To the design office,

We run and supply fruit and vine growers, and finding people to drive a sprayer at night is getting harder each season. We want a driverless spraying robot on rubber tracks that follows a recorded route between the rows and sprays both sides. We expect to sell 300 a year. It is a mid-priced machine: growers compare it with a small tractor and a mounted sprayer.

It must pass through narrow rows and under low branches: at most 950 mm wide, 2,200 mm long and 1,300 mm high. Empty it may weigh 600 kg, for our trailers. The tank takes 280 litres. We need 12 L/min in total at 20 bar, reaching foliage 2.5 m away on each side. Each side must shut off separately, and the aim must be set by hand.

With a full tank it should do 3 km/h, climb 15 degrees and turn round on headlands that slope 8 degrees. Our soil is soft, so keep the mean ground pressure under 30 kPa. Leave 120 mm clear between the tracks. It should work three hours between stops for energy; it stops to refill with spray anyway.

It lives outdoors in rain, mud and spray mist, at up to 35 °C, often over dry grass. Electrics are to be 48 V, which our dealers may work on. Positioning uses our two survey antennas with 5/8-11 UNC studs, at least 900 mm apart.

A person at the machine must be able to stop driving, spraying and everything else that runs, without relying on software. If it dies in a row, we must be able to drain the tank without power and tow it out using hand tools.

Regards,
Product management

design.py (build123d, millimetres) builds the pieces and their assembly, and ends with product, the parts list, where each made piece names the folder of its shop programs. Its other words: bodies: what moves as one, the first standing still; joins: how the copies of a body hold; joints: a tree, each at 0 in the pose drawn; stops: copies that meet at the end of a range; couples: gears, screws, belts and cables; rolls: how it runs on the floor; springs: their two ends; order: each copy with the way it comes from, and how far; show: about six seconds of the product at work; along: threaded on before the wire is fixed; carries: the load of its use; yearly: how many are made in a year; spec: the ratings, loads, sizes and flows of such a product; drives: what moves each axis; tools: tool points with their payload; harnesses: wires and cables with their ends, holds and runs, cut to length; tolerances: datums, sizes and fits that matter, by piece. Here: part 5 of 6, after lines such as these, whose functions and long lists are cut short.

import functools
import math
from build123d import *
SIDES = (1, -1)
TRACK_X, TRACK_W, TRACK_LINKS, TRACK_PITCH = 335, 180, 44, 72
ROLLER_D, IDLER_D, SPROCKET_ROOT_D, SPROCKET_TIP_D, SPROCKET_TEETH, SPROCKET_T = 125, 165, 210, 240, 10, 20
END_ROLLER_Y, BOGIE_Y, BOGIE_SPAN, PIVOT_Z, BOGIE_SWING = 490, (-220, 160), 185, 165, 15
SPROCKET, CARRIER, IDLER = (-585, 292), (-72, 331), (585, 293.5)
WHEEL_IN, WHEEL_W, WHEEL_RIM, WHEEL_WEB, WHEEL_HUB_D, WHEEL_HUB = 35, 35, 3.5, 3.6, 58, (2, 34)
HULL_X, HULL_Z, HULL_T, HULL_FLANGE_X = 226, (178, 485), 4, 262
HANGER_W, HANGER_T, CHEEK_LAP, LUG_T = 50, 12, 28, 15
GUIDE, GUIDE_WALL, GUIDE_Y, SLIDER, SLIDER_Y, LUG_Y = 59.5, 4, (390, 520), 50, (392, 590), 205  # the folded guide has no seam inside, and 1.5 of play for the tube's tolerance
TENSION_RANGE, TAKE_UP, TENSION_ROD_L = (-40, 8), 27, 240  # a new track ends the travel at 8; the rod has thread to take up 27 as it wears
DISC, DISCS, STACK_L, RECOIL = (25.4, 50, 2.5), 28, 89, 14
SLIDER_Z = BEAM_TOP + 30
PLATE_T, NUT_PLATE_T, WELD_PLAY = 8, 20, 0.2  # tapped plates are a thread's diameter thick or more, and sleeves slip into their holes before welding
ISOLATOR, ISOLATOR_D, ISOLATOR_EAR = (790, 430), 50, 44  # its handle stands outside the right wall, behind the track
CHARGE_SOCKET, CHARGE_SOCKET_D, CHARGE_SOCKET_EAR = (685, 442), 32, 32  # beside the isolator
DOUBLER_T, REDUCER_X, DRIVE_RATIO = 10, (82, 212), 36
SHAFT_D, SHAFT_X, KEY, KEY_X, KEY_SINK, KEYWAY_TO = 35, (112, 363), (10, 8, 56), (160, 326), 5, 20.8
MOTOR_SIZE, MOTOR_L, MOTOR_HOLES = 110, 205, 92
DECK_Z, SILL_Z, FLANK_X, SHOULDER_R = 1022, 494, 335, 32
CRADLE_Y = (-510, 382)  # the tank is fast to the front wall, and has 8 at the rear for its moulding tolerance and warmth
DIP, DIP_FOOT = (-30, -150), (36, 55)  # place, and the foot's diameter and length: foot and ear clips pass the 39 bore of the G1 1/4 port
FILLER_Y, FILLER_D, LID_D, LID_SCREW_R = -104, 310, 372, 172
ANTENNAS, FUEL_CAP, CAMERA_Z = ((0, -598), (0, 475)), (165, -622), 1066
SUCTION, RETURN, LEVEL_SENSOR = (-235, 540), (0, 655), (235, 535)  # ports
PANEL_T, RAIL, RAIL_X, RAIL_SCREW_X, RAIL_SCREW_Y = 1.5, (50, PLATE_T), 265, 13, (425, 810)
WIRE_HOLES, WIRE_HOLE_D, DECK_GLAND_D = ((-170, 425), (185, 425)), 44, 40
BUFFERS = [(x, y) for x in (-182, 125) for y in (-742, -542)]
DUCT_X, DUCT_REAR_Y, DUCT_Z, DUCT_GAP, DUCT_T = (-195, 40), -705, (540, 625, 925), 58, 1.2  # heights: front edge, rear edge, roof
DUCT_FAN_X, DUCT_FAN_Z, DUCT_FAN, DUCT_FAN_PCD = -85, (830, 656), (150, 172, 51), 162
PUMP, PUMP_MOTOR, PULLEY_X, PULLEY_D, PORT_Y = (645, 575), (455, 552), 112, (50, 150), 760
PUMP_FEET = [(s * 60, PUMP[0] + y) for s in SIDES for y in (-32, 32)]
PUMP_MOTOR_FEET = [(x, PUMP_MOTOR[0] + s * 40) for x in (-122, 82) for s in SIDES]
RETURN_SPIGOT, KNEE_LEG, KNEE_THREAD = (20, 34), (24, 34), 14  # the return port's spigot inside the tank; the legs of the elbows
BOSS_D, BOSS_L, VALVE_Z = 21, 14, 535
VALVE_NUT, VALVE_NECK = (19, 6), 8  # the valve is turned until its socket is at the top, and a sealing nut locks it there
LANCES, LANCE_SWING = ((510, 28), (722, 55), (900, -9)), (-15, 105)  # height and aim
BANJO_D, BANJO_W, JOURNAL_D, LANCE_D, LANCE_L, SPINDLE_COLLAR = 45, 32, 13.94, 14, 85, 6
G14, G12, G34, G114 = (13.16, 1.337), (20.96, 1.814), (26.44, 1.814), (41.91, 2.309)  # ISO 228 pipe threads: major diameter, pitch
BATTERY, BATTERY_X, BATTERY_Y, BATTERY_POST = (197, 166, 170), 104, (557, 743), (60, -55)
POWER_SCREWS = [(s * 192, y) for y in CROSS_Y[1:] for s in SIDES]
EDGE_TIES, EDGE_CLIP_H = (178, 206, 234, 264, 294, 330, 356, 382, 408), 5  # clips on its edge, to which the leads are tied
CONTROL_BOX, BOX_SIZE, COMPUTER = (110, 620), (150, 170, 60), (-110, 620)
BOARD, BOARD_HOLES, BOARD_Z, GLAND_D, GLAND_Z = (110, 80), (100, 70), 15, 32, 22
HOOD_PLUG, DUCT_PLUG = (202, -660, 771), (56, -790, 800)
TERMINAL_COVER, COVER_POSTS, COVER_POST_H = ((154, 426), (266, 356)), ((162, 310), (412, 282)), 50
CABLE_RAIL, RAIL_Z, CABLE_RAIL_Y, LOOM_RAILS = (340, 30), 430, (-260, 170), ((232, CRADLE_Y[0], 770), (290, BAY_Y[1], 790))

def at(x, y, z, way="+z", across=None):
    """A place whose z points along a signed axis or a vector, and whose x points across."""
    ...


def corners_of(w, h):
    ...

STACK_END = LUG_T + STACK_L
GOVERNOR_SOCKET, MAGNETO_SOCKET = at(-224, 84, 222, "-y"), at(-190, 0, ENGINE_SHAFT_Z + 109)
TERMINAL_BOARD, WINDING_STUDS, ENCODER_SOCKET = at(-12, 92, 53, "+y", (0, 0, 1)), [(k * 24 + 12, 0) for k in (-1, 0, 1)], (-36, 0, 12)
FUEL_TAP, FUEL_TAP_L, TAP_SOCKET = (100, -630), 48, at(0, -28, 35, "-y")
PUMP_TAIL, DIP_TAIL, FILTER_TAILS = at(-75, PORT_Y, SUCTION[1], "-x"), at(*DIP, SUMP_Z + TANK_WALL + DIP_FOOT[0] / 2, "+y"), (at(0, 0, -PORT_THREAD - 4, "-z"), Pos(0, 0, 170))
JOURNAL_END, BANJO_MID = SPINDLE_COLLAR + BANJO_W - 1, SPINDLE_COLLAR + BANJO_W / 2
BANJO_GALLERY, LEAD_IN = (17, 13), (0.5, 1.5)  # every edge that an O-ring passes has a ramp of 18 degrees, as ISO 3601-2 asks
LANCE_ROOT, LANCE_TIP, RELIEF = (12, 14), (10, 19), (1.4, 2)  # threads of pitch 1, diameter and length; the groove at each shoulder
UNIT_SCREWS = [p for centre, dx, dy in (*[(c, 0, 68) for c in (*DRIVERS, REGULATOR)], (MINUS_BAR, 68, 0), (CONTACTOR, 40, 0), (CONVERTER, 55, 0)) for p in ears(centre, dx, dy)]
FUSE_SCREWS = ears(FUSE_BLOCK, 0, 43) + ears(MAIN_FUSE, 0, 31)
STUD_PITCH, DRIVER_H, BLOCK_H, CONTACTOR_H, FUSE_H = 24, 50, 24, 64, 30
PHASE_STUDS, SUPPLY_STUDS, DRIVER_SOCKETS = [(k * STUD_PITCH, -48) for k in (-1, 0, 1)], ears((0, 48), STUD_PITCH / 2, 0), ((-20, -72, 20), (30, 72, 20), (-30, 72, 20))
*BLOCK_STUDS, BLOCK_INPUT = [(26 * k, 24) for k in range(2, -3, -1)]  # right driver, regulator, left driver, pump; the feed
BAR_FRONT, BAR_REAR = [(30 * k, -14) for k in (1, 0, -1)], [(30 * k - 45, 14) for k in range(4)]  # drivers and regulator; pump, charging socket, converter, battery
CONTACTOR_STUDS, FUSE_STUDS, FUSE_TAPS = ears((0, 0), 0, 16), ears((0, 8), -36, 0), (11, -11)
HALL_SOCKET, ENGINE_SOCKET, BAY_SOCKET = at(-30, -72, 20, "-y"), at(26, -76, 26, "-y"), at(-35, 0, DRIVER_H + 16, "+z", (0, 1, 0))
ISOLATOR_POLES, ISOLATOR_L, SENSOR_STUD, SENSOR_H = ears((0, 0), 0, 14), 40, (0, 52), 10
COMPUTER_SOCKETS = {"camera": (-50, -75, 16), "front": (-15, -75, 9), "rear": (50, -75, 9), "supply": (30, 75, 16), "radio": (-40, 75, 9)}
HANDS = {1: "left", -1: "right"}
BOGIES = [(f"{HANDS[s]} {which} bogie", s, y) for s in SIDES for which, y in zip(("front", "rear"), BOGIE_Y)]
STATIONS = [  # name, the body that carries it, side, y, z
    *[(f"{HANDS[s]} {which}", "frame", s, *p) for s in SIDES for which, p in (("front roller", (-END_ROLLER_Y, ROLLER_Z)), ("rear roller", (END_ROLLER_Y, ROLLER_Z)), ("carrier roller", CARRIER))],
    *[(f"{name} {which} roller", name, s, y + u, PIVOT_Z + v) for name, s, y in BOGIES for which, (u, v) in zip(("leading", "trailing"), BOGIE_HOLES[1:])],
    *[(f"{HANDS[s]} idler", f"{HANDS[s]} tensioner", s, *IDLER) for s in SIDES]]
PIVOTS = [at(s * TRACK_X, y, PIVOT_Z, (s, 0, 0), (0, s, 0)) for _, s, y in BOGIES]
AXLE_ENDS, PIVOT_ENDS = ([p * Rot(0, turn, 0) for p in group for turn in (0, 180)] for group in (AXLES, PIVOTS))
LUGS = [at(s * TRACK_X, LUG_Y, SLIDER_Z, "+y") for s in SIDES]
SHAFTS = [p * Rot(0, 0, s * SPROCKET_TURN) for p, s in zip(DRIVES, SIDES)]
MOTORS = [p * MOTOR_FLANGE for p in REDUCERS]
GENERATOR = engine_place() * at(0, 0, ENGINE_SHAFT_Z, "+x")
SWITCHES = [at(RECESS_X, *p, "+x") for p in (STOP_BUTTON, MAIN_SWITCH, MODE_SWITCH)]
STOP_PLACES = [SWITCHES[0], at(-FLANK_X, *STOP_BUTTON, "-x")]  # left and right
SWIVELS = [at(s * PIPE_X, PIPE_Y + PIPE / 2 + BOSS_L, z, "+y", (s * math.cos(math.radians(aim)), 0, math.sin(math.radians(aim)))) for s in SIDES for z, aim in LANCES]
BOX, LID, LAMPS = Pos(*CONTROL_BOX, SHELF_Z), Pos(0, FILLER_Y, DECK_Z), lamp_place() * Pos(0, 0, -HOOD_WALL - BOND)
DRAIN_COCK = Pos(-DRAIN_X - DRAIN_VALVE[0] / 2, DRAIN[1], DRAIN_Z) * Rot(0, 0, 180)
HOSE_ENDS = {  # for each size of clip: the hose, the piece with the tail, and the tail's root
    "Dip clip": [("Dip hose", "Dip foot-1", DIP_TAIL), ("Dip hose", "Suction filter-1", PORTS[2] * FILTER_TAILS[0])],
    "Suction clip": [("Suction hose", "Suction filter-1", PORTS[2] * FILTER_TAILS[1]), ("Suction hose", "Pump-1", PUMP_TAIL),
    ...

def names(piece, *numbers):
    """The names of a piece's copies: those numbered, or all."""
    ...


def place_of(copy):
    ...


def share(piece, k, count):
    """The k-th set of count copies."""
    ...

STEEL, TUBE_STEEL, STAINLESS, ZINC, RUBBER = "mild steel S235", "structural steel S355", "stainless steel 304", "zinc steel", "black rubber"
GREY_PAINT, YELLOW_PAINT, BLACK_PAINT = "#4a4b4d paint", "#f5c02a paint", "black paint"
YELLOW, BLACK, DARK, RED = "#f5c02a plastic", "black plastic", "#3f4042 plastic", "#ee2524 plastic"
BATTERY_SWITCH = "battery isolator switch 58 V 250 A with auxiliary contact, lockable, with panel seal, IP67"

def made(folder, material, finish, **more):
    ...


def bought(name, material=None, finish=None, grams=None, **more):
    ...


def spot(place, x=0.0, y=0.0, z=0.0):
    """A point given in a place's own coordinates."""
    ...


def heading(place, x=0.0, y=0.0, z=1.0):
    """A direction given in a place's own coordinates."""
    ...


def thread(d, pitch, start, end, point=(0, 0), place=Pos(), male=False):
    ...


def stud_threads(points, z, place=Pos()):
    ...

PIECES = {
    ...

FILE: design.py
    "Agitator jet": bought("venturi agitator with 5 mm nozzle, angled inlet G1/2", "PP", BLACK, 60, threads=[thread(*G12, -KNEE_LEG[1], KNEE_THREAD + 1 - KNEE_LEG[1])]),
    "Suction hose": bought("suction hose 19 x 27 x 340", "rubber EPDM", RUBBER, 130),
    "Return hose": bought("spray hose 13 x 21 x 350, 40 bar", "rubber EPDM", RUBBER, 100),
    "Left pressure hose": bought("spray hose 13 x 21, 40 bar, left", "rubber EPDM", RUBBER, 110),
    "Right pressure hose": bought("spray hose 13 x 21, 40 bar, right", "rubber EPDM", RUBBER, 110),
    "Suction clip": bought("worm-drive hose clip DIN 3017 20-32 x 9, W5", "stainless steel", "stainless steel", 8),
    "Dip clip": bought("stepless ear clip 27, A4", "stainless steel", "stainless steel", 4),
    "Pressure clip": bought("bolt hose clip 20-22 x 12, W4, 45 bar", "stainless steel", "stainless steel", 13),
    "Gauge clip": bought("ear clip 13", "stainless steel", "stainless steel", 2),
    "Fuel clip": bought("ear clip 10", "stainless steel", "stainless steel", 2),
    "Section valve": bought("coaxial solenoid section valve 12 V 8 W, 40 bar, closed at rest", "stainless steel", BLACK, 800, threads=[thread(14, 1.5, -10, VALVE_NECK, male=True)]),
    "Valve lock nut": bought("sealing lock nut M14 x 1.5 with PTFE ring, 100 bar", "stainless steel", "stainless steel", 8, threads=[thread(14, 1.5, 0, VALVE_NUT[1])]),
    "Spray pipe": made("spray_pipe", STAINLESS, "stainless steel"),
    "Pipe cap": made("pipe_cap", STAINLESS, "stainless steel"),
    "Pipe boss": made("pipe_boss", STAINLESS, "stainless steel", threads=[thread(14, 1.5, 0, BOSS_L)]),
    "Lance stop": made("lance_stop", STAINLESS, "stainless steel"),
    "Pipe bracket": made("pipe_bracket", STAINLESS, "stainless steel"),
    "Pipe screw": bought("ISO7380 M6x12"),
    "Swivel spindle": made("swivel_spindle", "stainless steel 303", "stainless steel", threads=[thread(14, 1.5, -11, -2.5, male=True), thread(8, 1.25, JOURNAL_END + 2, JOURNAL_END + 14, male=True)]),
    "O ring": bought("ORING 11.3x1.5"),
    "Banjo": made("banjo", "brass C360", "brass", threads=[thread(LANCE_ROOT[0], 1, BANJO_GALLERY[0] / 2, BANJO_D / 2, place=at(0, 0, 0, "+x"))]),
    "Spray lance": made("spray_lance", "stainless steel 303", "stainless steel", threads=[thread(LANCE_ROOT[0], 1, -LANCE_ROOT[1], -RELIEF[1], male=True), thread(LANCE_TIP[0], 1, LANCE_L + RELIEF[1], LANCE_L + LANCE_TIP[1], male=True)]),
    "Nozzle nut": bought("thin nut ISO 8675 M10 x 1", "stainless steel", "stainless steel", 6, threads=[thread(10, 1, 0, 5)]),
    "Nozzle": bought("ceramic fan nozzle 65 degrees, 2.2 L/min at 20 bar, anti-drip, M10 x 1", "stainless steel", "stainless steel", 30, threads=[thread(10, 1, 0, 14)]),
    "Clamp knob": bought("star knob 42, M8 blind", "pa6", BLACK, 35, threads=[thread(8, 1.25, 0, 18)]),
    "Battery frame": made("battery_frame", STEEL, GREY_PAINT),
    "Battery liner": made("battery_liner", "rubber EPDM", RUBBER),
    "Battery": bought("AGM lead battery 12 V 45 Ah", "ABS", "#30343a plastic", 13000, threads=[thread(6, 1, BATTERY[2] + 4, BATTERY[2] + 14, (s * BATTERY_POST[0], BATTERY_POST[1]), male=True) for s in SIDES]),
    "Battery clamp": made("battery_clamp", STEEL, ZINC),
    "Battery bolt": bought("ISO4017 M8x180"),
    "Power panel": made("power_panel", "aluminium 5052-H32", "aluminium"),
    "Rivet nut": bought("rivet nut M6 with reduced head, as set", "steel", ZINC, 3.4, threads=[thread(6, 1, -11.2, -4.7)]),
    "Power panel screw": bought("ISO7380 M6x20"),
    "Motor driver": bought("brushless servo driver 48 V 55 A, 100 A peak, fan-cooled, CAN, safe torque off and safe brake output, IP54", "aluminium", "black anodised", 900),
    "Generator regulator": bought("starter-generator regulator and engine controller 48 V 90 A, fan-cooled, CAN, safe stop input, IP54", "aluminium", "aluminium", 950),
    "Fuse panel": made("fuse_panel", STEEL, ZINC),
    "Fuse panel screw": bought("ISO4762 M5x12"),
    "Edge clip": bought("edge clip with tie bridge and steel claw, for 3 to 6 mm sheet", "pa6", RUBBER, 2),
    "Fuse block": bought("fuse block 58 V with bolt-down fuses 63 A, 100 A, 63 A and 30 A", "pa6", "#a8281e plastic", 360),
    "Minus bar": bought("bus bar 250 A with seven M6 studs, on an insulating base", "pa6", BLACK, 260),
    "Contactor": bought("sealed DC contactor 200 A with precharge, coil 12 V 6 W", "pa6", BLACK, 430),
    "Main fuse": bought("fuse holder 58 V with fuse 150 A and taps fused at 5 A and 20 A", "pa6", BLACK, 220),
    "Converter": bought("DC converter 48 V to 12 V 120 W, remote enable, with leads", "aluminium", "aluminium", 290),
    "Isolator body": bought(BATTERY_SWITCH, "pa6", BLACK, 230, threads=stud_threads(ISOLATOR_POLES, ISOLATOR_L, Rot(180, 0, 0))),
    "Isolator handle": bought(BATTERY_SWITCH, "pa6", RED, 18),
    "Charging socket": bought("charging socket 60 V 25 A, two touch-proof poles, with panel seal and cap, IP67", "pa6", BLACK, 70),
    "Battery sensor": bought("sealed pole sensor 300 A for battery current and temperature, isolated LIN", "pa6", BLACK, 70, threads=stud_threads([SENSOR_STUD], SENSOR_H)),
    "Pole nut": bought("ISO4032 M6"),
    "Pole cap": bought("push-on insulating cap for an M6 terminal nut", "silicone", RUBBER, 2),
    "Hull fan": bought("filter fan 120 with rain hood, 48 V 10 W, 130 m3/h, IP55", "PBT", BLACK, 380),
    "Cover post": bought("hex spacer M5 x 50, male and female", "pa6", BLACK, 3, threads=[thread(5, 0.8, -PLATE_T, 0, male=True), thread(5, 0.8, COVER_POST_H - 12, COVER_POST_H)]),
    "Terminal cover": made("terminal_cover", "PC V0", "clear"),
    "Terminal screw": bought("ISO7380 M5x12"),
    "Right deck gland": bought("split cable gland M40 x 1.5 with 4-hole seal, IP66", "pa6", BLACK, 45, threads=[thread(DECK_GLAND_D, 1.5, -16, 0, male=True)]),
    "Left deck gland": bought("split cable gland M40 x 1.5 with 8-hole seal, IP66", "pa6", BLACK, 45, threads=[thread(DECK_GLAND_D, 1.5, -16, 0, male=True)]),
    "Deck gland nut": bought("split lock nut M40 x 1.5", "pa6", BLACK, 5, threads=[thread(DECK_GLAND_D, 1.5, 0, 6)]),
    "Unit screw": bought("ISO4762 M5x12"),
    "Shelf grommet": bought("rubber grommet 38 x 44 x 3", "rubber EPDM", RUBBER, 5),
    "Navigation computer": bought("navigation computer 12 V 20 W with dual RTK receiver, IMU and radio, IP67", "aluminium", "black anodised", 1200),
    "Control box": bought("die-cast enclosure 150 x 170 x 60, flanged, IP66", "aluminium", "grey paint", 560, threads=[*[thread(3, 0.5, 3, BOARD_Z, p) for p in corners_of(*BOARD_HOLES)], *[thread(4, 0.7, BOX_SIZE[2] - 14, BOX_SIZE[2], p) for p in corners_of(BOX_SIZE[0] - 14, BOX_SIZE[1] - 14)]]),
    "Control box lid": bought("enclosure lid 150 x 170 with gasket", "aluminium", "grey paint", 210),
    "Box screw": bought("ISO7380 M4x12"),
    "Front gland": bought("cable gland M32 x 1.5 with 9-hole seal", "pa6", BLACK, 30, threads=[thread(GLAND_D, 1.5, -11, 0, male=True)]),
    "Rear gland": bought("cable gland M32 x 1.5 with 5-hole seal", "pa6", BLACK, 30, threads=[thread(GLAND_D, 1.5, -11, 0, male=True)]),
    "Gland nut": bought("lock nut M32 x 1.5", "brass", "chrome", 13, threads=[thread(GLAND_D, 1.5, 0, 5)]),
    "Controller board": made("controller_board", "FR4", "green"),
    "Board screw": bought("ISO4762 M3x8"),
}


# Bodies, joints and drives

BODIES, JOINTS, JOINS, STOPS, COUPLES, SPRINGS, DRIVEN = {"frame": []}, [], [], [], [], [], []


def hinge(name, on, members, point, axis=(1, 0, 0), **more):
    BODIES[name] = members
    JOINTS.append({"name": name, "type": "hinge", "on": on, "moves": name, "at": list(point), "axis": list(axis), **more})


def join(how, first, *others):
    JOINS.extend([first, other, how] for other in others)


def travel(turns):
    """Both sprockets turned forward, and the way that the tracks make."""
    return {"roll": turns * SPROCKET_TEETH * TRACK_PITCH, **{f"{hand} sprocket": 360 * turns for hand in HANDS.values()}}


def wheel_name(end):
    return [*names("Road wheel"), *names("Idler wheel")][end]


def axle_set(k):
    return [*share("Wheel axle", k, 1), *share("Axle sleeve", k, 1), *share("Wheel bearing inner", k, 2), *share("Wheel collar", k, 2), *share("Axle bolt", k, 2)]


for k, (name, side, y) in enumerate(BOGIES):
    hinge(name, "frame", [*share("Pivot pin", k, 1), *share("Bogie plate", k, 2), *share("Keeper plate", k, 3), *share("Pivot bolt", k, 2)], spot(PIVOTS[k]), range=[-BOGIE_SWING, BOGIE_SWING], holds_by="load")
    STOPS += [{"joint": name, "at": s * BOGIE_SWING, "between": [f"Axle sleeve-{2 * k + 7 + (s > 0)}", f"Track beam-{k // 2 + 1}"]} for s in SIDES]
    join("press", f"Pivot sleeve-{k + 1}", *share("Pivot bush", k, 2))

for k, side in enumerate(SIDES):
    hand, n = HANDS[side], k + 1
    hinge(f"{hand} sprocket", "frame", [*[f"{p}-{n}" for p in ("Drive shaft", "Reducer output", "Bearing spacer", "Bearing shim", "Sprocket hub", "Sprocket", "Sprocket circlip", "End washer", "Shaft bolt", "Hub cap")],
                                        *share("Shaft key", k, 2), *share("Shaft bearing inner", k, 2), *share("Sprocket screw", k, 4)], (side * TRACK_X, *SPROCKET))
    hinge(f"{hand} rotor", "frame", [f"Track motor rotor-{n}", f"Reducer input-{n}"], spot(MOTORS[k], z=MOTOR_L / 2), (0, 1, 0))
    # A stone in the track pushes idler, rod and mandrel forward against the spring
    hinge(f"{hand} recoil", "frame", [f"{p}-{n}" for p in ("Spring mandrel", "Spring can", "Recoil spring", "Thrust washer")], spot(LUGS[k], z=LUG_T / 2), (0, 1, 0), type="slide", range=[-RECOIL, 0])
    SPRINGS.append({"copy": f"Recoil spring-{n}", "from": ["frame", spot(LUGS[k], z=LUG_T)], "to": [f"{hand} recoil", spot(LUGS[k], z=STACK_END)]})
    STOPS += [{"joint": f"{hand} recoil", "at": end, "between": [f"{p}-{n}", f"Tension lug-{n}"]} for end, p in ((-RECOIL, "Spring can"), (0, "Thrust washer"))]
    # Each pair of nuts is locked on the rod: the front pair turns it, the rear pair is its thrust collar and is run against the mandrel once the track is taut. They are drawn slack
    hinge(f"{hand} tension screw", f"{hand} recoil", [f"Tension screw-{n}", *share("Tension jam nut", k, 4)], (side * TRACK_X, LUG_Y, SLIDER_Z), (0, 1, 0), range=[-180 * v for v in TENSION_RANGE[::-1]])
    hinge(f"{hand} tensioner", f"{hand} recoil", [f"Tension slider-{n}", f"Tension nut plate-{n}", f"Axle hanger-{n}"], (side * TRACK_X, sum(GUIDE_Y) / 2, SLIDER_Z), (0, 1, 0), type="slide", range=list(TENSION_RANGE))
    # Outward it is the pull of the track's cords that ends the travel
    STOPS += [{"joint": f"{hand} tensioner", "at": end, "between": pair} for end, pair in zip(TENSION_RANGE, ([f"Axle hanger-{n}", f"Guide cap-{n}"], [f"Idler wheel-{2 * k + 1}", f"Rubber track-{n}"]))]
    COUPLES += [{"follows": f"{hand} rotor", "drive": f"{hand} sprocket", "ratio": DRIVE_RATIO, "between": [f"Reducer input-{n}", f"Reducer output-{n}"], "unit": True},
                {"follows": f"{hand} tensioner", "drive": f"{hand} tension screw", "ratio": -2 / 360, "between": [f"Tension nut plate-{n}", f"Tension screw-{n}"]}]
    DRIVEN.append({"joint": f"{hand} sprocket", "by": [f"Track motor stator-{n}", f"Track motor rotor-{n}"], "rated": 234, "peak": 420, "speed": 500, "brake": True})  # 7 and 12.6 N m through 36:1 at 93 %; 1.0 m/s
    join("press", f"Drive shaft-{n}", *share("Shaft bearing inner", k, 2))
    join("press", f"Bearing housing-{n}", *share("Shaft bearing outer", k, 2), f"Shaft seal-{n}", f"Inner shaft seal-{n}")
    join("snap", f"Sprocket circlip-{n}", f"Sprocket hub-{n}")
    join("press", f"Hub cap-{n}", f"Sprocket hub-{n}")

for end, place in enumerate(AXLE_ENDS):
    name, carrier, side, _, _ = STATIONS[end // 2]
    name, n = f"{name} {('outer', 'inner')[end % 2]}", SIDES.index(side) + 1
    if end % 2 == 0:
        BODIES[carrier] += axle_set(end // 2)
    hinge(name, carrier, [wheel_name(end), f"Wheel bearing outer-{end + 1}", f"Wheel circlip-{end + 1}"], spot(place, z=WHEEL_IN + WHEEL_W / 2))
    COUPLES.append({"follows": name, "drive": f"{HANDS[side]} sprocket", "between": [wheel_name(end), f"Sprocket-{n}"], "belt": f"Rubber track-{n}"})
    join("press", wheel_name(end), f"Wheel bearing outer-{end + 1}")
    join("snap", f"Wheel circlip-{end + 1}", wheel_name(end))

for k, place in enumerate(SWIVELS):
    side, aim, n = SIDES[k // 3], LANCES[k % 3][1], k + 1
    hinge(f"{HANDS[side]} {('low', 'middle', 'high')[k % 3]} lance", "frame", [f"Banjo-{n}", f"Spray lance-{n}", f"Nozzle nut-{n}", f"Nozzle-{n}"], spot(place, z=BANJO_MID), (0, -side, 0),
          range=[end - aim for end in LANCE_SWING], holds_by=[f"Clamp knob-{n}", f"Banjo-{n}"])
    STOPS += [{"joint": JOINTS[-1]["name"], "at": end - aim, "between": [f"Spray lance-{n}", f"Lance stop-{n}"]} for end in LANCE_SWING]

hinge("tank lid", "frame", ["Tank lid-1"], spot(LID), (0, 0, 1), type="screw", pitch=6, range=[0, 720], comes_out=True)
hinge("fuel cap", "frame", ["Fuel cap-1"], (*FUEL_CAP, DECK_Z), (0, 0, 1), type="screw", pitch=3, range=[0, 2880], comes_out=True)
hinge("stop button", "frame", ["Emergency stop button-1"], spot(SWITCHES[0], z=8), (-1, 0, 0), type="slide", range=[0, 5])
hinge("right stop button", "frame", ["Emergency stop button-2"], spot(STOP_PLACES[1], z=8), (1, 0, 0), type="slide", range=[0, 5])
for n, name in ((1, "main switch"), (2, "mode switch")):
    hinge(name, "frame", [f"Switch handle-{n}"], spot(SWITCHES[n], z=8), range=[-90, 0])

hinge("isolator", "frame", ["Isolator handle-1"], (-HULL_X - 8, *ISOLATOR), range=[-90, 0])
hinge("drain valve", "frame", ["Drain lever-1"], spot(DRAIN_COCK, z=20), (0, 0, -1), range=[0, 90], holds_by=["Drain valve-1", "Drain lever-1"])
hinge("pump motor", "frame", ["Pump motor rotor-1", "Motor pulley-1", "Set screw-1"], (0, *PUMP_MOTOR))
hinge("pump crank", "frame", ["Pump crank-1", "Pump pulley-1", "Set screw-2"], (0, *PUMP))
hinge("engine crank", "frame", ["Engine shaft-1", "Generator rotor-1", "Rotor bolt-1"], spot(GENERATOR))
COUPLES.append({"follows": "pump crank", "drive": "pump motor", "between": ["Pump pulley-1", "Motor pulley-1"], "belt": "V belt-1"})
DRIVEN += [{"joint": "pump motor", "by": ["Pump motor stator-1", "Pump motor rotor-1"], "rated": 3.5, "peak": 7, "speed": 18000},
           {"joint": "engine crank", "by": ["Engine-1", "Engine shaft-1"], "rated": 11.9, "peak": 13, "speed": 21600}]  # the regulator works the engine's throttle

# MIG welds of the chassis, the tensioners and the body frame; TIG welds of the spray pipes and the tail pipe
join("weld", "Hull-1", *names("Drive doubler"), *names("End bar"), *names("Nose tab"), *names("Nose rib"), *names("Tow eye"), "Vent cover-1", *names("Flange bar"), *names("Tray ledge"), *names("Cross member"), "Rear cross member-1", *names("Cable rail"), "Battery frame-1")
join("weld", "Cross member-1", *names("Drive doubler"))
join("weld", "Belly guard-1", "Hood stay-1")
join("weld", "Track beam-2", "Drain bracket-1")
join("weld", "Tail pipe-1", "Exhaust flange-1", "Exhaust elbow-1")
join("weld", "Hot air duct-1", "Duct back-1", "Duct end-1", "Duct stay-1")
join("weld", "Tank cradle-1", "Pump deck-1")  # a tight seam: what is spilt on the deck runs off over its sides, outside the hull
join("weld", "Tank cradle-1", *names("Top rail"), "Control shelf-1", "Fuel shelf-1", *share("Loom rail", 0, 2))
join("weld", "Back wall-1", *names("Top rail"), "Control shelf-1", "Pump deck-1", *share("Loom rail", 1, 2), *names("Pipe pad"))  # tight along the deck
join("weld", "Control shelf-1", "Shelf strip-1")
join("weld", "Pump deck-1", *names("Panel bracket"))

for k, n in enumerate((1, 2)):
    join("weld", f"Track beam-{n}", *names("Cross member"), *[f"{p}-{n}" for p in ("Carrier post", "Sprocket guard", "Guide channel", "Tension lug")],
         *share("Roller cheek", k, 4), *share("Pivot gusset", k, 2), *share("Pivot sleeve", k, 2))
    join("weld", f"Guide channel-{n}", f"Guide cap-{n}", "Rear cross member-1")
    join("weld", f"Cross member-{n}", *share("Tube cap", k, 2))
    join("weld", f"Tension slider-{n}", f"Tension nut plate-{n}", f"Axle hanger-{n}")
    join("weld", f"Spring mandrel-{n}", f"Spring can-{n}")
    for holder, sleeve in zip([*share("Roller cheek", k, 4), f"Carrier post-{n}", f"Axle hanger-{n}"], names("Axle sleeve", *[3 * k + j for j in (1, 1, 2, 2, 3)], n + 14)):
        join("weld", holder, sleeve)
    join("weld", f"Spray pipe-{n}", *share("Pipe cap", k, 2), *share("Pipe boss", k, 3), f"Pipe boss-{n + 6}", *share("Pipe bracket", k, 2), *share("Lance stop", k, 3))
    join("snap", f"Ball stud-{n}", f"Stud socket-{n}")
    join("snap", f"{HANDS[SIDES[k]].title()} side panel-1", *share("Panel pull", k, 4))
join("glue", "Hood-1", "Grille-1", "Lamp plate-1", "Sonar-1", "Hood bracket-1")
join("glue", "Tank pad-1", "Tank cradle-1")
join("glue", "Deck seal-1", "End bar-3")
join("glue", "Battery liner-1", "Battery frame-1")
join("glue", "Lamp plate-1", *names("Head lamp"))
join("snap", "Filler neck-1", "Cowl-1")
join("press", "Cowl-1", *names("Deck plug", 1, 2, 3), *names("Breather plug", 1, 2))
join("press", "Top cover-1", *names("Deck plug", 4, 5), "Breather plug-3", "Deck vent-1")
join("press", "Hull-1", *names("Press stud", 1, 2, 14, 15, 16, 17), *names("Hull plug"))
join("press", "Tank cradle-1", *names("Press stud")[2:8], *names("Press stud", 11, 12))
join("press", "Fuel shelf-1", *names("Press stud", 9, 10, 13))
join("press", "Hood bracket-1", *names("Clinch nut", 1, 2))
join("press", "Hood stay-1", "Clinch nut-3")
join("crimp", "Cross member-2", *names("Rivet nut", 1, 2))
join("crimp", "Rear cross member-1", *names("Rivet nut", 3, 4))
join("weld", "Tank-1", *names("Tank insert"), "Small port-1", "Medium port-1", "Large port-1", "Drain port-1")  # spin welds
join("weld", "Fuel tank-1", "Small port-2")
# Each hose is pushed over the barbs of its tails, and a clip closes behind them
for clip, hose_ends in HOSE_ENDS.items():
    for copy, (hose, tail, _) in zip(names(clip), hose_ends):
        join("press", f"{hose}-1", tail)
        join("clamp", copy, f"{hose}-1")
join("press", "Drain cap-1", "Drain tail-3")
for clip in names("Edge clip"):
    join("clamp", clip, "Fuse panel-1")
for cap, pole_nut in zip(names("Pole cap"), names("Pole nut")):
    join("press", cap, pole_nut)
join("rests", "Basket strainer-1", "Lid ring-1")


# Order of assembly

ABOVE, BELOW, AHEAD, BEHIND = (0, 0, 1), (0, 0, -1), (0, -1, 0), (0, 1, 0)


def put(way, travel, *members):
    return [{"put": [member], "from": list(way), "travel": travel} for member in members]


def fit(travel, *members):
    """Each copy comes in along its own z; with a negative travel, against it."""
    return [{"put": [member], "from": heading(place_of(member), z=math.copysign(1, travel)), "travel": abs(travel)} for member in members]


def lead_in(member, *path):
    """The path leads from the copy's place outward."""
    return [{"put": [member], "path": [list(move) for move in path]}]


def unit(way, travel, *members):
    """The parts of one bought unit come in together."""
    return [{"put": list(members), "from": list(way), "travel": travel}]


def lay(how, *members):
    return [{"put": [member], "in_place": how} for member in members]


def hoses(*laid):
    """Each hose is led to its tails, and its two clips are slid along it to their seats."""
    clips = [(copy, hose) for clip, ends in HOSE_ENDS.items() for copy, (hose, _, _) in zip(names(clip), ends)]
    return [step for name in laid for step in (*lay("threaded", f"{name}-1"), *[{"put": [copy], "along": f"{name}-1"} for copy, hose in clips if hose == name])]


def aside(name, first, steps, *path):
    """A group that is built aside on its first copy, and then comes in."""
    return [{"group": name, "steps": [{"put": first if isinstance(first, list) else [first]}, *steps]}, *lead_in("@" + name, *path)]


def wheel_steps(end, *path):
    place, n = AXLE_ENDS[end], end + 1
    steps = unit(heading(place), 30, f"Wheel bearing inner-{n}", f"Wheel bearing outer-{n}") + fit(20, f"Wheel circlip-{n}")
    return aside(f"wheel {n}", wheel_name(end), steps, heading(place, z=30), *path) + fit(20, f"Wheel collar-{n}")


def axle_steps(k, *inner_path):
    return fit(130, f"Wheel axle-{k + 1}") + wheel_steps(2 * k + 1, *inner_path) + wheel_steps(2 * k)


def chassis_steps():
    steps = [{"put": ["Hull-1"]}, *fit(-30, *names("Drive doubler")), *fit(40, "Battery frame-1", *names("End bar"), *names("Nose tab")), *put((1, 0, 0), 50, "Vent cover-1"), *fit(720, *names("Cross member"), "Rear cross member-1")]
    steps += fit(-30, *names("Flange bar"), *names("Press stud", 1, 2, 14, 15, 16, 17)) + fit(130, *names("Tray ledge")) + fit(40, *names("Rivet nut"), *names("Cable rail"))
    for k, side in enumerate(SIDES):
        n = k + 1
        frame = fit(150, *share("Pivot sleeve", k, 2)) + put(BELOW, 40, *share("Roller cheek", k, 4))
        frame += put(ABOVE, 60, *[f"{p}-{n}" for p in ("Tension lug", "Carrier post", "Sprocket guard", "Guide channel", "Guide cap")], *share("Pivot gusset", k, 2)) + fit(100, *share("Axle sleeve", k, 3))
        steps += aside(f"{HANDS[side]} track frame", f"Track beam-{n}", frame, (side * 120, 0, 0))
    return steps + fit(20, *names("Tube cap")) + put(BELOW, 130, *names("Tow eye"), *names("Nose rib")) + put(ABOVE, 60, "Drain bracket-1") + fit(30, *names("Pivot bush"))


def running_gear_steps():
    steps = []
    for k, side in enumerate(SIDES):
        n = k + 1
        for axle in range(3 * k, 3 * k + 3):
            steps += axle_steps(axle, *([(0, -150, 0), (side * 220, 0, 0)] if axle % 3 == 2 else [])) + fit(110 if axle % 3 == 2 else 45, *share("Axle bolt", axle, 2))
        slider = put(AHEAD, 20, f"Tension nut plate-{n}") + put(ABOVE, 30, f"Axle hanger-{n}") + fit(100, f"Axle sleeve-{n + 14}") + axle_steps(k + 14) + fit(45, *share("Axle bolt", k + 14, 2))
        steps += aside(f"{HANDS[side]} recoil spring", f"Spring mandrel-{n}", fit(-100, f"Spring can-{n}", f"Recoil spring-{n}"), (0, 20, 0), (side * 150, 0, 0))
        nuts = share("Tension jam nut", k, 4)
        steps += fit(350, f"Tension screw-{n}", *nuts[2:]) + fit(-35, f"Thrust washer-{n}", *nuts[1::-1]) + aside(f"{HANDS[side]} idler", f"Tension slider-{n}", slider, (0, 230, 0))
    for k, (name, side, _) in enumerate(BOGIES):
        bogie = []
        for axle in (2 * k + 6, 2 * k + 7):
            bogie += aside(f"roller {axle + 1}", f"Axle sleeve-{axle + 1}", axle_steps(axle), (side * 30, 0, 0)) + fit(45, f"Axle bolt-{2 * axle + 2}")
        bogie += fit(30, f"Bogie plate-{2 * k + 1}", *share("Keeper plate", k, 3)[1:]) + fit(45, *names("Axle bolt", 4 * k + 13, 4 * k + 15))
        steps += fit(160, f"Pivot pin-{k + 1}") + aside(name, f"Bogie plate-{2 * k + 2}", bogie, (0, 0, -90)) + fit(20, f"Keeper plate-{3 * k + 1}") + fit(45, *share("Pivot bolt", k, 2))
    return steps


def drive_steps():
    steps = []
    for k, side in enumerate(SIDES):
        n, out, hand = k + 1, (side, 0, 0), HANDS[side]
        motor = unit(BEHIND, 40, *[f"Track motor {p}-{n}" for p in ("stator", "rotor", "brake", "encoder")]) + fit(30, *share("Motor screw", k, 4))
        rings = [[f"Shaft bearing {p}-{2 * k + j}" for p in ("inner", "outer")] for j in (1, 2)]
        shaft = unit((-side, 0, 0), 40, *rings[0]) + fit(-160, f"Drive shaft-{n}", f"Inner shaft seal-{n}") + fit(130, f"Bearing spacer-{n}", f"Bearing shim-{n}") + unit(out, 100, *rings[1])
        shaft += put(heading(SHAFTS[k], 1, 0, 0), 20, f"Shaft key-{2 * k + 1}") + lead_in(f"Shaft key-{2 * k + 2}", heading(SHAFTS[k], KEY_SINK + 0.5, 0, 0), (side * 70, 0, 0))
        steps += aside(f"{hand} shaft", f"Bearing housing-{n}", shaft, (side * 320, 0, 0))
        steps += aside(f"{hand} gear motor", [f"Reducer {p}-{n}" for p in ("case", "output", "input")], motor, (-side * 105, 0, 0), (0, 0, 310))  # it hangs on the stub and the housing's spigot
        steps += fit(70, *share("Housing screw", k, 4)) + fit(90, f"Shaft seal-{n}", f"Sprocket hub-{n}", f"Sprocket-{n}", f"Sprocket circlip-{n}")
        steps += fit(70, *share("Sprocket screw", k, 4), f"End washer-{n}", f"Shaft bolt-{n}", f"Hub cap-{n}")
    return steps + put(ABOVE, 130, "Engine tray-1") + fit(20, *names("Frame screw")[6:], *names("Engine mount")) + lay("wound", *names("Rubber track"))  # levered on with the idlers run in


def hull_fitting_steps():
    units = fit(60, *names("Motor driver"), *[f"{p}-1" for p in ("Generator regulator", "Minus bar", "Contactor", "Converter")], *names("Unit screw")[:len(UNIT_SCREWS)])
    steps = aside("power panel", "Power panel-1", units, (0, 0, 30), (0, 980, 0))
    for screw, (x, _) in zip(names("Power panel screw"), POWER_SCREWS):
        steps += lead_in(screw, (0, 0, 100), (-x / 4, 0, 0), (0, 0, 170))
    fuses = fit(60, *names("Edge clip"), "Fuse block-1", "Main fuse-1", *names("Fuse panel screw")[:len(FUSE_SCREWS)], *names("Cover post"))
    steps += aside("fuse panel", "Fuse panel-1", fuses, (0, 0, 260)) + fit(260, *names("Fuse panel screw")[len(FUSE_SCREWS):])
    steps += fit(320, "Battery liner-1", *names("Battery"), "Battery clamp-1", "Battery sensor-1", "Deck seal-1") + fit(12, *names("Hull plug"), "Drain grommet-1")
    steps += lead_in("Drain tail-2", (20, 0, 0), (0, -60, 20), (-220, 0, 0)) + unit((-1, 0, 0), 120, "Drain valve-1", "Drain lever-1") + fit(70, "Drain tail-3", "Drain cap-1")  # it is the tail that is turned
    steps += unit((-1, 0, 0), 70, "Isolator body-1", "Isolator handle-1") + fit(40, "Charging socket-1", *names("Flange nut")[13:], *names("Pole nut")[:-3]) + fit(320, *names("Battery bolt")) + fit(20, *names("Pole cap")[:-3])
    steps += aside("tail plate", "Tail plate-1", fit(30, "Hull fan-1", *share("Fan screw", 2, 4)), (0, 50, 0))
    return steps + aside("belly guard", "Belly guard-1", put(AHEAD, 30, "Hood stay-1") + fit(10, "Clinch nut-3"), (0, -80, 0)) + fit(20, *share("Cover screw", 0, 16))


def through_filler(travel, *members):
    """Each copy is lowered through the filler opening, led across the tank, and comes in along its own z."""
    steps = []
    for member in members:
        across = Vector(0, FILLER_Y, 800) - Vector(spot(place_of(member), z=travel))
        steps += lead_in(member, heading(place_of(member), z=travel), across, (0, 0, 300))
    return steps


def tank_steps():
    frame = put(AHEAD, 30, "Fuel shelf-1") + put(BEHIND, 30, *names("Top rail"), "Control shelf-1", "Back wall-1") + put(BELOW, 30, "Pump deck-1") + put(ABOVE, 30, *names("Panel bracket"))
    frame += put(BEHIND, 20, *names("Pipe pad")) + fit(-40, "Shelf strip-1") + fit(-20, *names("Press stud")[2:13]) + fit(15, *names("Loom rail"), *names("Shelf grommet"))
    tank = fit(30, *names("Tank insert"), *[f"{p}-1" for p in ("Small port", "Medium port", "Large port", "Drain port", "Drain tail")])
    tank += fit(30, *names("Small gasket", 1, 2), *names("Gauge elbow"), "Medium gasket-2", "Tank vent-1", "Lid gasket-1", "Lid ring-1", *names("Lid screw"))
    tank += through_filler(20, *names("Lid nut"), *names("Small back nut"), "Large back nut-1") + hoses("Sight tube")
    tank += aside("agitator", "Agitator elbow-1", fit(20, "Agitator pipe-1", "Agitator jet-1"), (0, -16, 0), (-40, -420, 200), (0, 0, 200), (0, 250, 150), (0, 0, 100))
    steps = aside("body frame", "Tank cradle-1", frame, (0, 0, 60)) + fit(25, *names("Frame screw")[:6], *names("Deck screw"))
    steps += fit(20, "Right deck gland-1", "Left deck gland-1", *names("Deck gland nut")) + fit(560, "Tank pad-1")
    steps += aside("tank", "Tank-1", tank, (0, 0, 880)) + fit(30, *names("Tank washer"), *names("Tank screw"), *names("Tank pin")) + fit(75, "Small gasket-3", "Medium gasket-1", "Large gasket-1", "Level sensor-1", "Return tail-1")
    # The drain hose is clipped on under the hanging tank, and fed through its grommet as the tank comes down. It is listed as laid in place
    steps += hoses("Drain hose")
    # Foot, dip hose and strainer are clipped together on the bench, and go in and out through the port. The hose is listed as laid in place
    steps += lead_in("Dip foot-1", (0, 0, SUCTION[1] - DIP_TAIL.position.Z), (SUCTION[0] - DIP[0], 0, 0), (0, 620, 0), (0, 0, 110), (-250, 0, 0))
    steps += lead_in("Suction filter-1", (0, 62, 0), (0, 0, 110), (-250, 0, 0)) + hoses("Dip hose")
    return steps + fit(200, "Basket strainer-1", "Tank lid-1")


def spray_steps():
    steps = aside("pump", ["Pump-1", "Pump crank-1"], fit(40, "Pump pulley-1", "Set screw-2"), (0, 0, 100), (520, 0, 0))
    steps += aside("pump motor", ["Pump motor stator-1", "Pump motor rotor-1"], fit(40, "Motor pulley-1", "Set screw-1"), (0, 30, 0), (0, 0, 100), (560, 0, 0))
    for bolt, (x, y) in zip(names("Pump bolt"), PUMP_FEET + PUMP_MOTOR_FEET):
        steps += lead_in(bolt, (0, 0, 25), *[(x / 6, y - PUMP[0], 0)] * ((x, y) in PUMP_FEET), (0, 0, 180), (math.copysign(400, x), 0, 0))
    # The endless belt is laid on with the motor slid up to the pump, and the motor's bolts are tightened after it
    steps += lead_in("Regulator-1", (0, 0, 14), (-500, 0, 0)) + lay("wound", "V belt-1") + lead_in("Belt guard-1", (0, 0, 95), (0, 30, 0), (350, 0, 0)) + fit(20, *names("Guard screw"))
    for k, side in enumerate(SIDES):
        pipe = fit(20, *share("Pipe cap", k, 2), *share("Pipe boss", k, 3), *share("Lance stop", k, 3)) + fit(-20, f"Pipe boss-{k + 7}") + put((-side, 0, 0), 20, *share("Pipe bracket", k, 2))
        pipe += aside(f"{HANDS[side]} section valve", f"Section valve-{k + 1}", fit(-20, f"Valve lock nut-{k + 1}"), (0, -20, 0))
        for j in range(3 * k, 3 * k + 3):
            pipe += fit(55, f"Swivel spindle-{j + 1}", *share("O ring", j, 2), *[f"{p}-{j + 1}" for p in ("Banjo", "Clamp knob", "Spray lance", "Nozzle nut", "Nozzle")])
        steps += aside(f"{HANDS[side]} spray pipe", f"Spray pipe-{k + 1}", pipe, (0, 60, 0)) + fit(20, *share("Pipe screw", k, 4))
    return steps + hoses("Suction hose", "Return hose", "Left pressure hose", "Right pressure hose")


def engine_steps():
    engine = unit(ABOVE, 30, "Engine-1", "Engine covers-1", "Engine shaft-1") + fit(26, *names("Engine bolt")) + unit((-1, 0, 0), 60, "Generator stator-1", "Generator rotor-1") + fit(125, *names("Generator screw"), "Rotor bolt-1")
    steps = aside("generating set", "Engine plate-1", engine, (0, 0, 35), (0, -120, 0), (0, 0, 30), (0, -250, 0))
    for nut, (x, _) in zip(names("Mount nut"), BUFFERS):
        steps += lead_in(nut, (0, 0, 16), (math.copysign(HULL_X - 20, x) - x, 0, 0), (0, 0, 150), (math.copysign(300, x), 0, 0))
    steps += fit(20, *names("Pole nut")[-3:], *names("Pole cap")[-3:])
    exhaust = put((-1, 0, 0), 20, "Tail pipe-1") + put(ABOVE, 20, "Exhaust elbow-1")
    steps += aside("exhaust", "Exhaust flange-1", exhaust, (-200, 0, 0)) + fit(25, *names("Exhaust screw"))
    steps += aside("fuel tank", "Fuel tank-1", fit(20, "Small port-2", "Neck grommet-1"), (0, -5, 0), (0, 0, 280))
    steps += put(AHEAD, 200, *names("Fuel strap")) + fit(20, *names("Flange nut")[6:10], "Small gasket-4", "Fuel tap-1")
    duct = put(BEHIND, 20, "Duct back-1") + put((-1, 0, 0), 20, "Duct end-1") + put((1, 0, 0), 20, "Duct stay-1") + fit(20, *names("Duct fan"), *names("Duct fan screw"))
    steps += aside("duct", "Hot air duct-1", duct, (0, -15, 0), (0, 0, 300), (0, -250, 0)) + fit(20, *names("Flange nut")[10:13])
    return steps + fit(60, "Spark arrestor-1") + hoses("Fuel hose")


def cover_steps():
    box = fit(60, "Controller board-1", *names("Board screw"), "Front gland-1", "Rear gland-1")
    for gland_nut in names("Gland nut"):
        box += lead_in(gland_nut, heading(place_of(gland_nut), z=10), (0, 0, 70))
    steps = aside("controller", "Control box-1", box, (0, 0, 240)) + fit(240, "Navigation computer-1", *names("Unit screw")[len(UNIT_SCREWS):])
    cowl = fit(30, "Camera-1", "Panel nut-1", "Front antenna-1", "Antenna nut-1", *names("Deck plug", 1, 2, 3), *names("Breather plug", 1, 2), *names("Stud socket"))
    for pair in (("Marker lamp-1", "Marker lens-1"), ("Emergency stop body-1", "Emergency stop button-1"), ("Switch body-1", "Switch handle-1"), ("Switch body-2", "Switch handle-2")):
        cowl += unit((1, 0, 0), 80, *pair)
    cowl += unit((-1, 0, 0), 80, "Emergency stop body-2", "Emergency stop button-2")
    cowl += fit(50, *names("Switch nut", 1, 2, 3))
    for flank_nut in ("Switch nut-4", "Panel nut-4"):  # in through the cowl's open front
        cowl += lead_in(flank_nut, heading(place_of(flank_nut), z=75), (0, 0, -40), (0, -250, 0))
    steps += aside("cowl", "Cowl-1", cowl, (0, -400, 0)) + fit(220, *names("Flange nut")[2:6]) + fit(100, "Filler neck-1", "Fuel cap-1")
    steps += fit(240, "Control box lid-1", *names("Box screw")) + put((-1, 0, 0), 260, "Terminal cover-1", *names("Terminal screw"))  # through the track frame and the hatch
    steps += lead_in("Hatch gasket-1", (-13, 0, 0), (0, 760, 0)) + lead_in("Service hatch-1", (-13, 0, 0), (0, 760, 0)) + fit(220, *names("Flange nut", 1, 2))
    for k, side in enumerate(SIDES):
        fan = fit(-30, f"Cooling fan-{k + 1}") + fit(20, f"Fan guard-{k + 1}", *share("Fan screw", k, 4), *share("Panel pull", k, 4))
        steps += aside(f"{HANDS[side]} panel", f"{HANDS[side].title()} side panel-1", fan, (side * 150, 0, 0)) + fit(20, *share("Top screw", k, 2), f"Cover screw-{k + 17}")
    top = fit(30, "Rear antenna-1", "Antenna nut-2", "Radio aerial-1", "Panel nut-3", *names("Deck plug", 4, 5), "Breather plug-3", "Deck vent-1", "Cover handle-1", *names("Handle screw"))
    steps += aside("top", "Top cover-1", top, (0, 0, 60)) + fit(20, *share("Top screw", 1, 4))
    lamps = [step for pair in zip(names("Head lamp"), names("Lamp bezel")) for step in unit(heading(LAMPS), 40, *pair)]
    hood = put(BEHIND, 260, "Grille-1", "Sonar-1") + aside("lamps", "Lamp plate-1", lamps, (0, 240, 0))
    hood += aside("hood catch", "Hood bracket-1", fit(10, *names("Clinch nut", 1, 2), *names("Ball stud")), (0, 110, 0))
    hood += unit(AHEAD, 90, "Scanner base-1", "Scanner head-1") + fit(30, "Panel nut-2")
    return steps + aside("hood", "Hood-1", hood, (0, -220, 0)) + fit(20, "Hood washer-1", "Cover screw-19")


ORDER = chassis_steps() + running_gear_steps() + drive_steps() + hull_fitting_steps() + tank_steps() + spray_steps() + engine_steps() + cover_steps()


# Wiring
# 48 V rail: four 12 V 45 Ah batteries in series, with the isolator in their string; 150 A fuse, contactor, fuse block.
#   Charging socket: on a 20 A tap ahead of the contactor, so that a 10 A mains charger revives a flat pack with everything else off.
#   Generator: its regulator lies behind the contactor and a 100 A fuse. It starts the engine, works throttle, fuel tap, duct fans and hull fan, and feeds the load up to 80 A.
#   By the pole sensor it holds the charge to 13 A and to the voltage for the batteries' temperature; the isolator's auxiliary contact stops it.
#   Track motors: a driver each, 55 A and 100 A peak (63 A fuses); three phase wires, and screened leads for encoder and 24 V brake.
#   Pump motor: driver and encoder built in, 25 A (30 A fuse). Its torque tells the computer the pressure, and when the pump draws air.
#   One CAN bus runs from the computer through board, left driver, regulator and right driver to the pump motor; the two end units hold its resistors.
# 12 V rail: the converter, 10 A, ahead of the contactor and started by the main switch, feeds the controller board through its 7 A fuse.
#   Board outputs: contactor coil, head lamps, marker lamp, two fans, two section valves and a spare. Inputs: stop button, mode switch, sonar, range sensor, level sensor.
#   Camera and antennas go to the computer.
# Stop buttons, left and right: three contacts in each, none of which needs software. STOP and RUN pass through both buttons in series, and return in another cable than their +12 V.
#   STOP lies in series with the contactor's coil: drives, pump and starter lose their supply, and the fuel tap shuts. On the board it also feeds the two 12 V fans.
#   RUN goes along pin 2 of the bus to the safe inputs of drivers, regulator and pump: without it bridges and brake outputs are off, and the spring brakes close.
#   The third contact earths the magneto, as the main switch does when it is off. At each start the board compares STOP with the RUN and bus voltage that the drivers report.
# The looms that leave the hull are laid once the body frame is on, and the split glands are closed round them. They end in plugs or on studs at every unit, so each unit comes and goes with the tank in place.

def end(on, by, point, out, **more):
    return {"on": on, "by": by, "at": list(point), "out": list(out), **more}


def inline(plug, point, out, mate, **more):
    """One half of a plug pair at which hood or duct comes off."""
    return {"by": plug, "at": list(point), "out": list(out), "mates": mate, **more}


def plugged(copy, plug, mouth, **more):
    """A plug in a socket whose mouth is given in its unit's own coordinates."""
    place = place_of(copy) * mouth
    return end(copy, plug, spot(place), heading(place), **({} if "exit" in more else {"row": heading(place, 1, 0, 0)}), **more)


def local(copy, x, y, z):
    """A point given in a copy's own coordinates."""
    return spot(place_of(copy), x, y, z)


def rings(copy, points, high, out, board=Pos(), **more):
    """Ring terminals on a unit's studs."""
    place = place_of(copy) * board
    pins = {str(k + 1): spot(place, *p, high + 4) for k, p in enumerate(points)}
    return end(copy, "ring M6", [sum(v) / len(pins) for v in zip(*pins.values())], out, row=heading(place), **({"pins": pins} if len(pins) > 1 else {}), **more)


def fuse_tap(k):
    return end("Main fuse-1", "ferrule", local("Main fuse-1", FUSE_TAPS[k], 23, 22), ABOVE)


def minus(stud):
    return rings("Minus bar-1", [stud], BLOCK_H, BEHIND if stud in BAR_REAR else AHEAD)


def tie(rail, along, d):
    """A cable tie that holds a bundle d across on a rail's edge."""
    return {"tie": rail, "at": local(rail, along, 0, CABLE_RAIL[1] + d / 2), "along": heading(place_of(rail), 1, 0, 0)}


def over_edge(k, d):
    """The tie that holds a lead d across on the fuse panel's edge."""
    clip = f"Edge clip-{k + 1}"
    return {"edge": {"tie": clip, "at": local(clip, 0, 0, EDGE_CLIP_H + d / 2), "along": list(LEFT)}}


def hull_ties(rear, front, d):
    return {f"h{k}": {**tie(rail, along, d), "after": FRAME_ON} for k, (rail, along) in enumerate((rail, along) for rail in (rear, front) for along in (140, 0, -140))}


def through_hull(side):
    """The way from tie to tie under the tank, and up to the first tie behind the engine."""
    return "h0", 143, "h1", 143, "h2", 153, "h3", 143, "h4", 143, "h5", 335, [side * 200, -500, 440], [side * 207, -540, 490], [side * 225, -546, 570], "t1"


def braided(*via):
    return {"via": list(via), "cover": "braid"}


def stuck(on, point, along):
    return {"by": "tape", "on": on, "at": list(point), "along": list(along)}


def breakout(point, along):
    return {"at": list(point), "along": list(along)}


def wires(start, stop, size, amps, *cores):
    """Wires of one size between two ends; each core is net, pin, pin, colour."""
    return [[net, f"{start}.{a}", f"{stop}.{b}", f"{size} {colour}", amps] for net, a, b, colour in cores]


def jacketed(start, stop, amps, *cores, mm2=0.5):
    """A PUR control cable; each core is net, pin, pin. Its cores bear the board's fuse."""
    colours = ("brown", "blue", "black", "white", "grey", "pink")
    return {"kind": f"{len(cores)}x{mm2} cable", "d": CABLE_D[len(cores), mm2], "from": start, "to": stop, "cores": [[net, str(a), str(b), colour, amps] for (net, a, b), colour in zip(cores, colours)]}


def supply(k, name, mm2, amps, plus_run, minus_run):
    """The two leads of a driver or of the regulator."""
    plus, ground = (rings(UNITS[k], [stud], DRIVER_H, BEHIND) for stud in SUPPLY_STUDS)
    conductor = lambda net, colour: wires("a", "b", f"{mm2} mm2 silicone", amps, (net, 1, 1, colour))
    return [lead(f"{name.title()} plus", IN_HULL, rings("Fuse block-1", [BLOCK_STUDS[2 - k]], BLOCK_H, ABOVE), plus, plus_run[0], "edge", plus_run[1], holds=over_edge(2 - k, WIRE_D[mm2]), wires=conductor(f"+48V {name}", "red")),
            lead(f"{name.title()} minus", IN_HULL, minus(BAR_FRONT[k]), ground, minus_run, wires=conductor("GND", "black"))]


def phases(start, stop, size, amps, name):
    return wires(start, stop, size, amps, *[(f"{name} {phase}", k + 1, k + 1, colour) for k, (phase, colour) in enumerate(zip("UVW", ("yellow", "green", "blue")))])


def screened(start, stop, first_pin, *nets):
    cores = [[net, str(first_pin + k), str(k + 1), colour, amps] for k, ((net, amps), colour) in enumerate(zip(nets, ("brown", "blue", "white", "green", "yellow")))]
    return {"kind": f"{len(nets)}x0.14 screened cable", "d": 4, "from": start, "to": stop, "cores": cores}


def lead(name, after, start, stop, *run, **conductors):
    """A harness of one run."""
    return {"name": name, "after": after, "ends": {"a": start, "b": stop}, "runs": [["a", *run, "b"]], **conductors}


def heavy_lead(name, net, colour, start, stop, *run, **holds):
    return lead(name, IN_HULL, start, stop, *run, wires=wires("a", "b", "35 mm2 silicone", 135, (net, 1, 1, colour)), **holds)


def post(battery, pole, out):
    return rings(f"Battery-{battery}", [(pole * BATTERY_POST[0], BATTERY_POST[1])], BATTERY[2], out)


def driver_socket(copy, k, pins=5, **more):
    return end(copy, f"M12 {pins}", local(copy, *DRIVER_SOCKETS[k]), BEHIND if k else AHEAD, keyed="pin count and gender", **more)


def isolator_pole(k):
    return end("Isolator body-1", "ring M6", local("Isolator body-1", *ISOLATOR_POLES[k], -ISOLATOR_L - 4), AHEAD, row=list(LEFT))


def contacts(copy, count):
    """A switch's terminals, a pair for each contact."""
    pins = {str(2 * k + j + 1): local(copy, 3.5 * s, 5 * k - 2.5 * (count - 1), -45) for k in range(count) for j, s in enumerate(SIDES)}
    return end(copy, "ferrule", local(copy, 0, 0, -45), heading(place_of(copy), z=-1), pins=pins)


def bus(start, stop, pins=(2, 4, 5)):
    """The CAN pair and the RUN core, on the pins of CiA 303-1 unless the start has others."""
    return {**BUS_CABLE, "from": start, "to": stop, "cores": [[net, str(a), str(b), colour, 0.1] for a, (net, b, colour) in zip(pins, (("RUN", 2, "red"), ("CANH", 4, "white"), ("CANL", 5, "blue")))]}


def pair(start, stop, first_pin, name, amps):
    return jacketed(start, stop, amps, (f"{name} +", first_pin, 1), (f"{name} -", first_pin + 1, 2))


def computer_socket(name, plug):
    x, y, _ = COMPUTER_SOCKETS[name]
    return end("Navigation computer-1", plug, local("Navigation computer-1", x, y, 24), BEHIND if y > 0 else AHEAD, keyed="labels and lead lengths")


def feedback(name):
    return (f"{name} 5V", 0.1), (f"{name} 0V", 0.1), *[(f"{name} {line}", 0.01) for line in "ABC"]


def track_harnesses(k, side):
    hand, driver, inward, x, y, z = HANDS[side], f"Motor driver-{k + 1}", (-side, 0, 0), *spot(MOTORS[k], z=MOTOR_L)
    motor = end(f"Track motor stator-{k + 1}", "lead", (x, y - 10, z + 66), BEHIND, row=list(LEFT), pitch=8)
    return [lead(f"{hand.title()} motor phases", IN_HULL, rings(driver, PHASE_STUDS, DRIVER_H, AHEAD), motor, 210, wires=phases("a", "b", "10 mm2 silicone", 55, hand)),
            {"name": f"{hand.title()} encoder and brake", "after": IN_HULL,
             "ends": {"driver": driver_socket(driver, 0, 8, exit=list(inward)), "encoder": end(f"Track motor encoder-{k + 1}", "lead", (x - side * 32, y + 52, z), inward),
                      "brake": end(f"Track motor brake-{k + 1}", "lead", (x - side * 51.5, y + 22, z), inward)},
             "holds": {"fork": breakout((side * 60, -130, 270), AHEAD)},
             "runs": [["driver", (67, 100)[k], "fork", 85, "encoder"], ["fork", 100, "brake"]],
             "cables": [screened("driver", "encoder", 1, *feedback(hand)), screened("driver", "brake", 6, (f"{hand} brake +", 0.5), (f"{hand} brake -", 0.5))]}]


LEFT, RIGHT, IN_HULL, FRAME_ON, ENGINE_IN = (1, 0, 0), (-1, 0, 0), "Battery bolt-2", "Deck screw-4", "Fuel clip-2"
UNITS = ("Motor driver-1", "Generator regulator-1", "Motor driver-2")
CABLE_D = {(2, 0.5): 4.8, (3, 0.5): 5.1, (4, 0.5): 5.7, (6, 0.5): 6.7, (2, 0.75): 5.4}
WIRE_D = {1.5: 3, 2.5: 4, 4: 4.8, 10: 6.5, 25: 8.9, 35: 10.1}
BUS_CABLE, COAX = {"kind": "3x0.5 twisted pair CAN cable", "d": 5.1}, {"kind": "coax RG174", "d": 2.8}

HARNESSES = [
    heavy_lead("Left battery link", "+12V pack", "black", post(1, 1, BEHIND), post(3, -1, AHEAD), 274),
    heavy_lead("Rear battery link", "+24V pack", "black", post(3, 1, RIGHT), post(4, -1, LEFT), 65),
    heavy_lead("Isolator feed", "+36V pack", "black", post(4, 1, AHEAD), isolator_pole(0), 270, [-172, 725, 386]),
    heavy_lead("Right battery link", "+36V switched", "black", isolator_pole(1), rings("Battery sensor-1", [SENSOR_STUD], SENSOR_H, BEHIND), 235),
    heavy_lead("Battery plus", "+48V pack", "red", post(2, 1, AHEAD), rings("Main fuse-1", FUSE_STUDS[:1], FUSE_H, ABOVE), 150, "edge", 71, holds=over_edge(8, WIRE_D[35])),
    heavy_lead("Battery minus", "GND", "black", post(1, -1, AHEAD), minus(BAR_REAR[3]), 260),
    heavy_lead("Contactor feed", "+48V fused", "red", rings("Main fuse-1", FUSE_STUDS[1:], FUSE_H, ABOVE), rings("Contactor-1", CONTACTOR_STUDS[:1], CONTACTOR_H, RIGHT), 71, "edge", 128, holds=over_edge(5, WIRE_D[35])),
    heavy_lead("Fuse block feed", "+48V", "red", rings("Contactor-1", CONTACTOR_STUDS[1:], CONTACTOR_H, RIGHT), rings("Fuse block-1", [BLOCK_INPUT], BLOCK_H, ABOVE), 128, "edge", 63, holds=over_edge(4, WIRE_D[35])),
    *supply(0, "left", 10, 55, (61, 385), 170),
    *supply(1, "generator", 25, 80, (63, 255), 185),
    *supply(2, "right", 10, 55, (61, 170), 255),
    {"name": "Charging socket", "after": IN_HULL,
     "ends": {"socket": end("Charging socket-1", "ferrule", local("Charging socket-1", -CHARGE_SOCKET_D / 2, 0, -13), AHEAD, row=list(ABOVE), pitch=6), "fuse": fuse_tap(1), "bar": minus(BAR_REAR[1])},
     "holds": {"wall": stuck("Hull-1", (HULL_T - HULL_X + 4, 560, CHARGE_SOCKET[1] - 12), AHEAD), "fork": breakout((-80, 445, 410), (0.5, -0.87, 0)), **over_edge(7, WIRE_D[2.5])},
     "runs": [braided("socket", 110, "wall", 200, "fork"), ["fork", 100, "edge", 48, "fuse"], ["fork", 280, "bar"]],
     "wires": [*wires("socket", "fuse", "2.5 mm2 silicone", 10, ("+48V charge", 1, 1, "red")), *wires("socket", "bar", "2.5 mm2 silicone", 10, ("GND", 2, 1, "black"))]},
    *[lead(f"Bus link {k + 1}", IN_HULL, driver_socket(UNITS[k], 2), driver_socket(UNITS[k + 1], 1), 115, cables=[bus("a", "b")]) for k in range(2)],
    *[harness for k, side in enumerate(SIDES) for harness in track_harnesses(k, side)],
    {"name": "Battery bay", "after": IN_HULL,
     "ends": {"regulator": plugged(UNITS[1], "Deutsch 8", BAY_SOCKET),
              "sensor": end("Battery sensor-1", "lead", local("Battery sensor-1", 0, 24, SENSOR_H), ABOVE), "isolator": end("Isolator body-1", "lead", local("Isolator body-1", -ISOLATOR_D / 2, 0, -14), AHEAD),
              "fan": end("Hull fan-1", "Superseal 2", local("Hull fan-1", 0, -48, -8), AHEAD)},
     "holds": {f"w{k}": stuck("Hull-1", (HULL_T - HULL_X + d / 2, y, 395), BEHIND) for k, (y, d) in enumerate(((80, 11), (260, 11), (440, 11), (620, 9)))},
     "runs": [braided("regulator", 250, [-120, 10, 385], "w0", 183, "w1", 183, "w2"), ["w2", 125, "sensor"], ["w2", 183, "w3", 155, "isolator"], ["w3", 290, [-160, 690, 378], [-110, 740, 375], "fan"]],
     "cables": [jacketed("regulator", "sensor", 0.05, ("sensor supply", 1, 1), ("sensor return", 2, 2), ("LIN", 3, 3)), pair("regulator", "isolator", 4, "interlock", 0.02), pair("regulator", "fan", 7, "hull fan", 0.25)]},
    {"name": "Generator", "after": IN_HULL,
     "ends": {"studs": rings(UNITS[1], PHASE_STUDS, DRIVER_H, AHEAD), "hall": plugged(UNITS[1], "M12 5", HALL_SOCKET, keyed="B coding"), "control": plugged(UNITS[1], "Deutsch 12", ENGINE_SOCKET),
              "winding": rings("Generator stator-1", WINDING_STUDS, 0, BEHIND, TERMINAL_BOARD, after="Mount nut-4"),
              "encoder": plugged("Generator stator-1", "M12 5", TERMINAL_BOARD * Pos(*ENCODER_SOCKET), exit=list(BEHIND), keyed="B coding", after="Mount nut-4"),
              "governor": plugged("Engine covers-1", "Deutsch 3", GOVERNOR_SOCKET, after=ENGINE_IN), "tap": plugged("Fuel tap-1", "Deutsch 2", TAP_SOCKET, after=ENGINE_IN),
              "duct": inline("Deutsch 4", DUCT_PLUG, BEHIND, "Duct fans.plug", after=ENGINE_IN)},
     "holds": {"front": tie("Cable rail-5", -70, 20.5), "rear": tie("Cable rail-5", 10, 20.5), "fork": breakout((-45, -425, 365), (-0.3, -0.6, 0.75)),
               **{name: {**stuck("Tank cradle-1", (x, CRADLE_Y[0] - d / 2, z), ABOVE), "after": FRAME_ON} for name, x, z, d in (("phases", -105, 520, 17), ("low", 40, 540, 12), ("high", 100, 640, 12))},
               "stay": {**stuck("Duct stay-1", (DUCT_X[1] + PANEL_T + 3.5, -710, 760), (0, -0.6, 0.8)), "after": ENGINE_IN}},
     "runs": [["studs", 195, [-25, -105, 235], "rear"], ["hall", 110, "rear"], ["control", 140, "rear"], braided("rear", 81, "front", 225, "fork"),
              braided("fork", 215, [-90, -510, 440], "phases"), ["phases", 165, "winding"], ["phases", 175, "encoder"],
              braided("fork", 250, [-20, -510, 440], "low", 127, "high"), ["high", 145, "tap"], ["high", 240, [135, -570, 690], "governor"],
              braided("high", 268, [70, -570, 695], [55, -670, 722], "stay"), ["stay", 72, "duct"]],
     "wires": phases("studs", "winding", "16 mm2 silicone", 75, "generator"),
     "cables": [screened("hall", "encoder", 1, *feedback("generator")), jacketed("control", "governor", 0.5, ("throttle +", 1, 1), ("throttle -", 2, 2), ("ignition stop", 12, 3)), pair("control", "tap", 3, "fuel tap", 0.1),
                jacketed("control", "duct", 1.2, *[(f"{fan} fan {sign}", 2 * k + j + 5, 2 * k + j + 1) for k, fan in enumerate(("upper", "lower")) for j, sign in enumerate("+-")])]},
    {"name": "Duct fans", "after": "@duct",
     "ends": {"plug": inline("Deutsch 4", DUCT_PLUG, AHEAD, "Generator.duct"), **{fan: end(copy, "lead", local(copy, DUCT_FAN[1] / 2, 0, 20), LEFT) for fan, copy in zip(("upper", "lower"), names("Duct fan"))}},
     "holds": {"nose": stuck("Duct stay-1", (DUCT_X[1] + PANEL_T + 6.5, -866, DUCT_PLUG[2]), AHEAD)},
     "runs": [braided("plug", 52, "nose", 73, "upper"), braided("nose", 187, "lower")],
     "cables": [pair("plug", fan, 2 * k + 1, f"{fan} fan", 1.2) for k, fan in enumerate(("upper", "lower"))]},
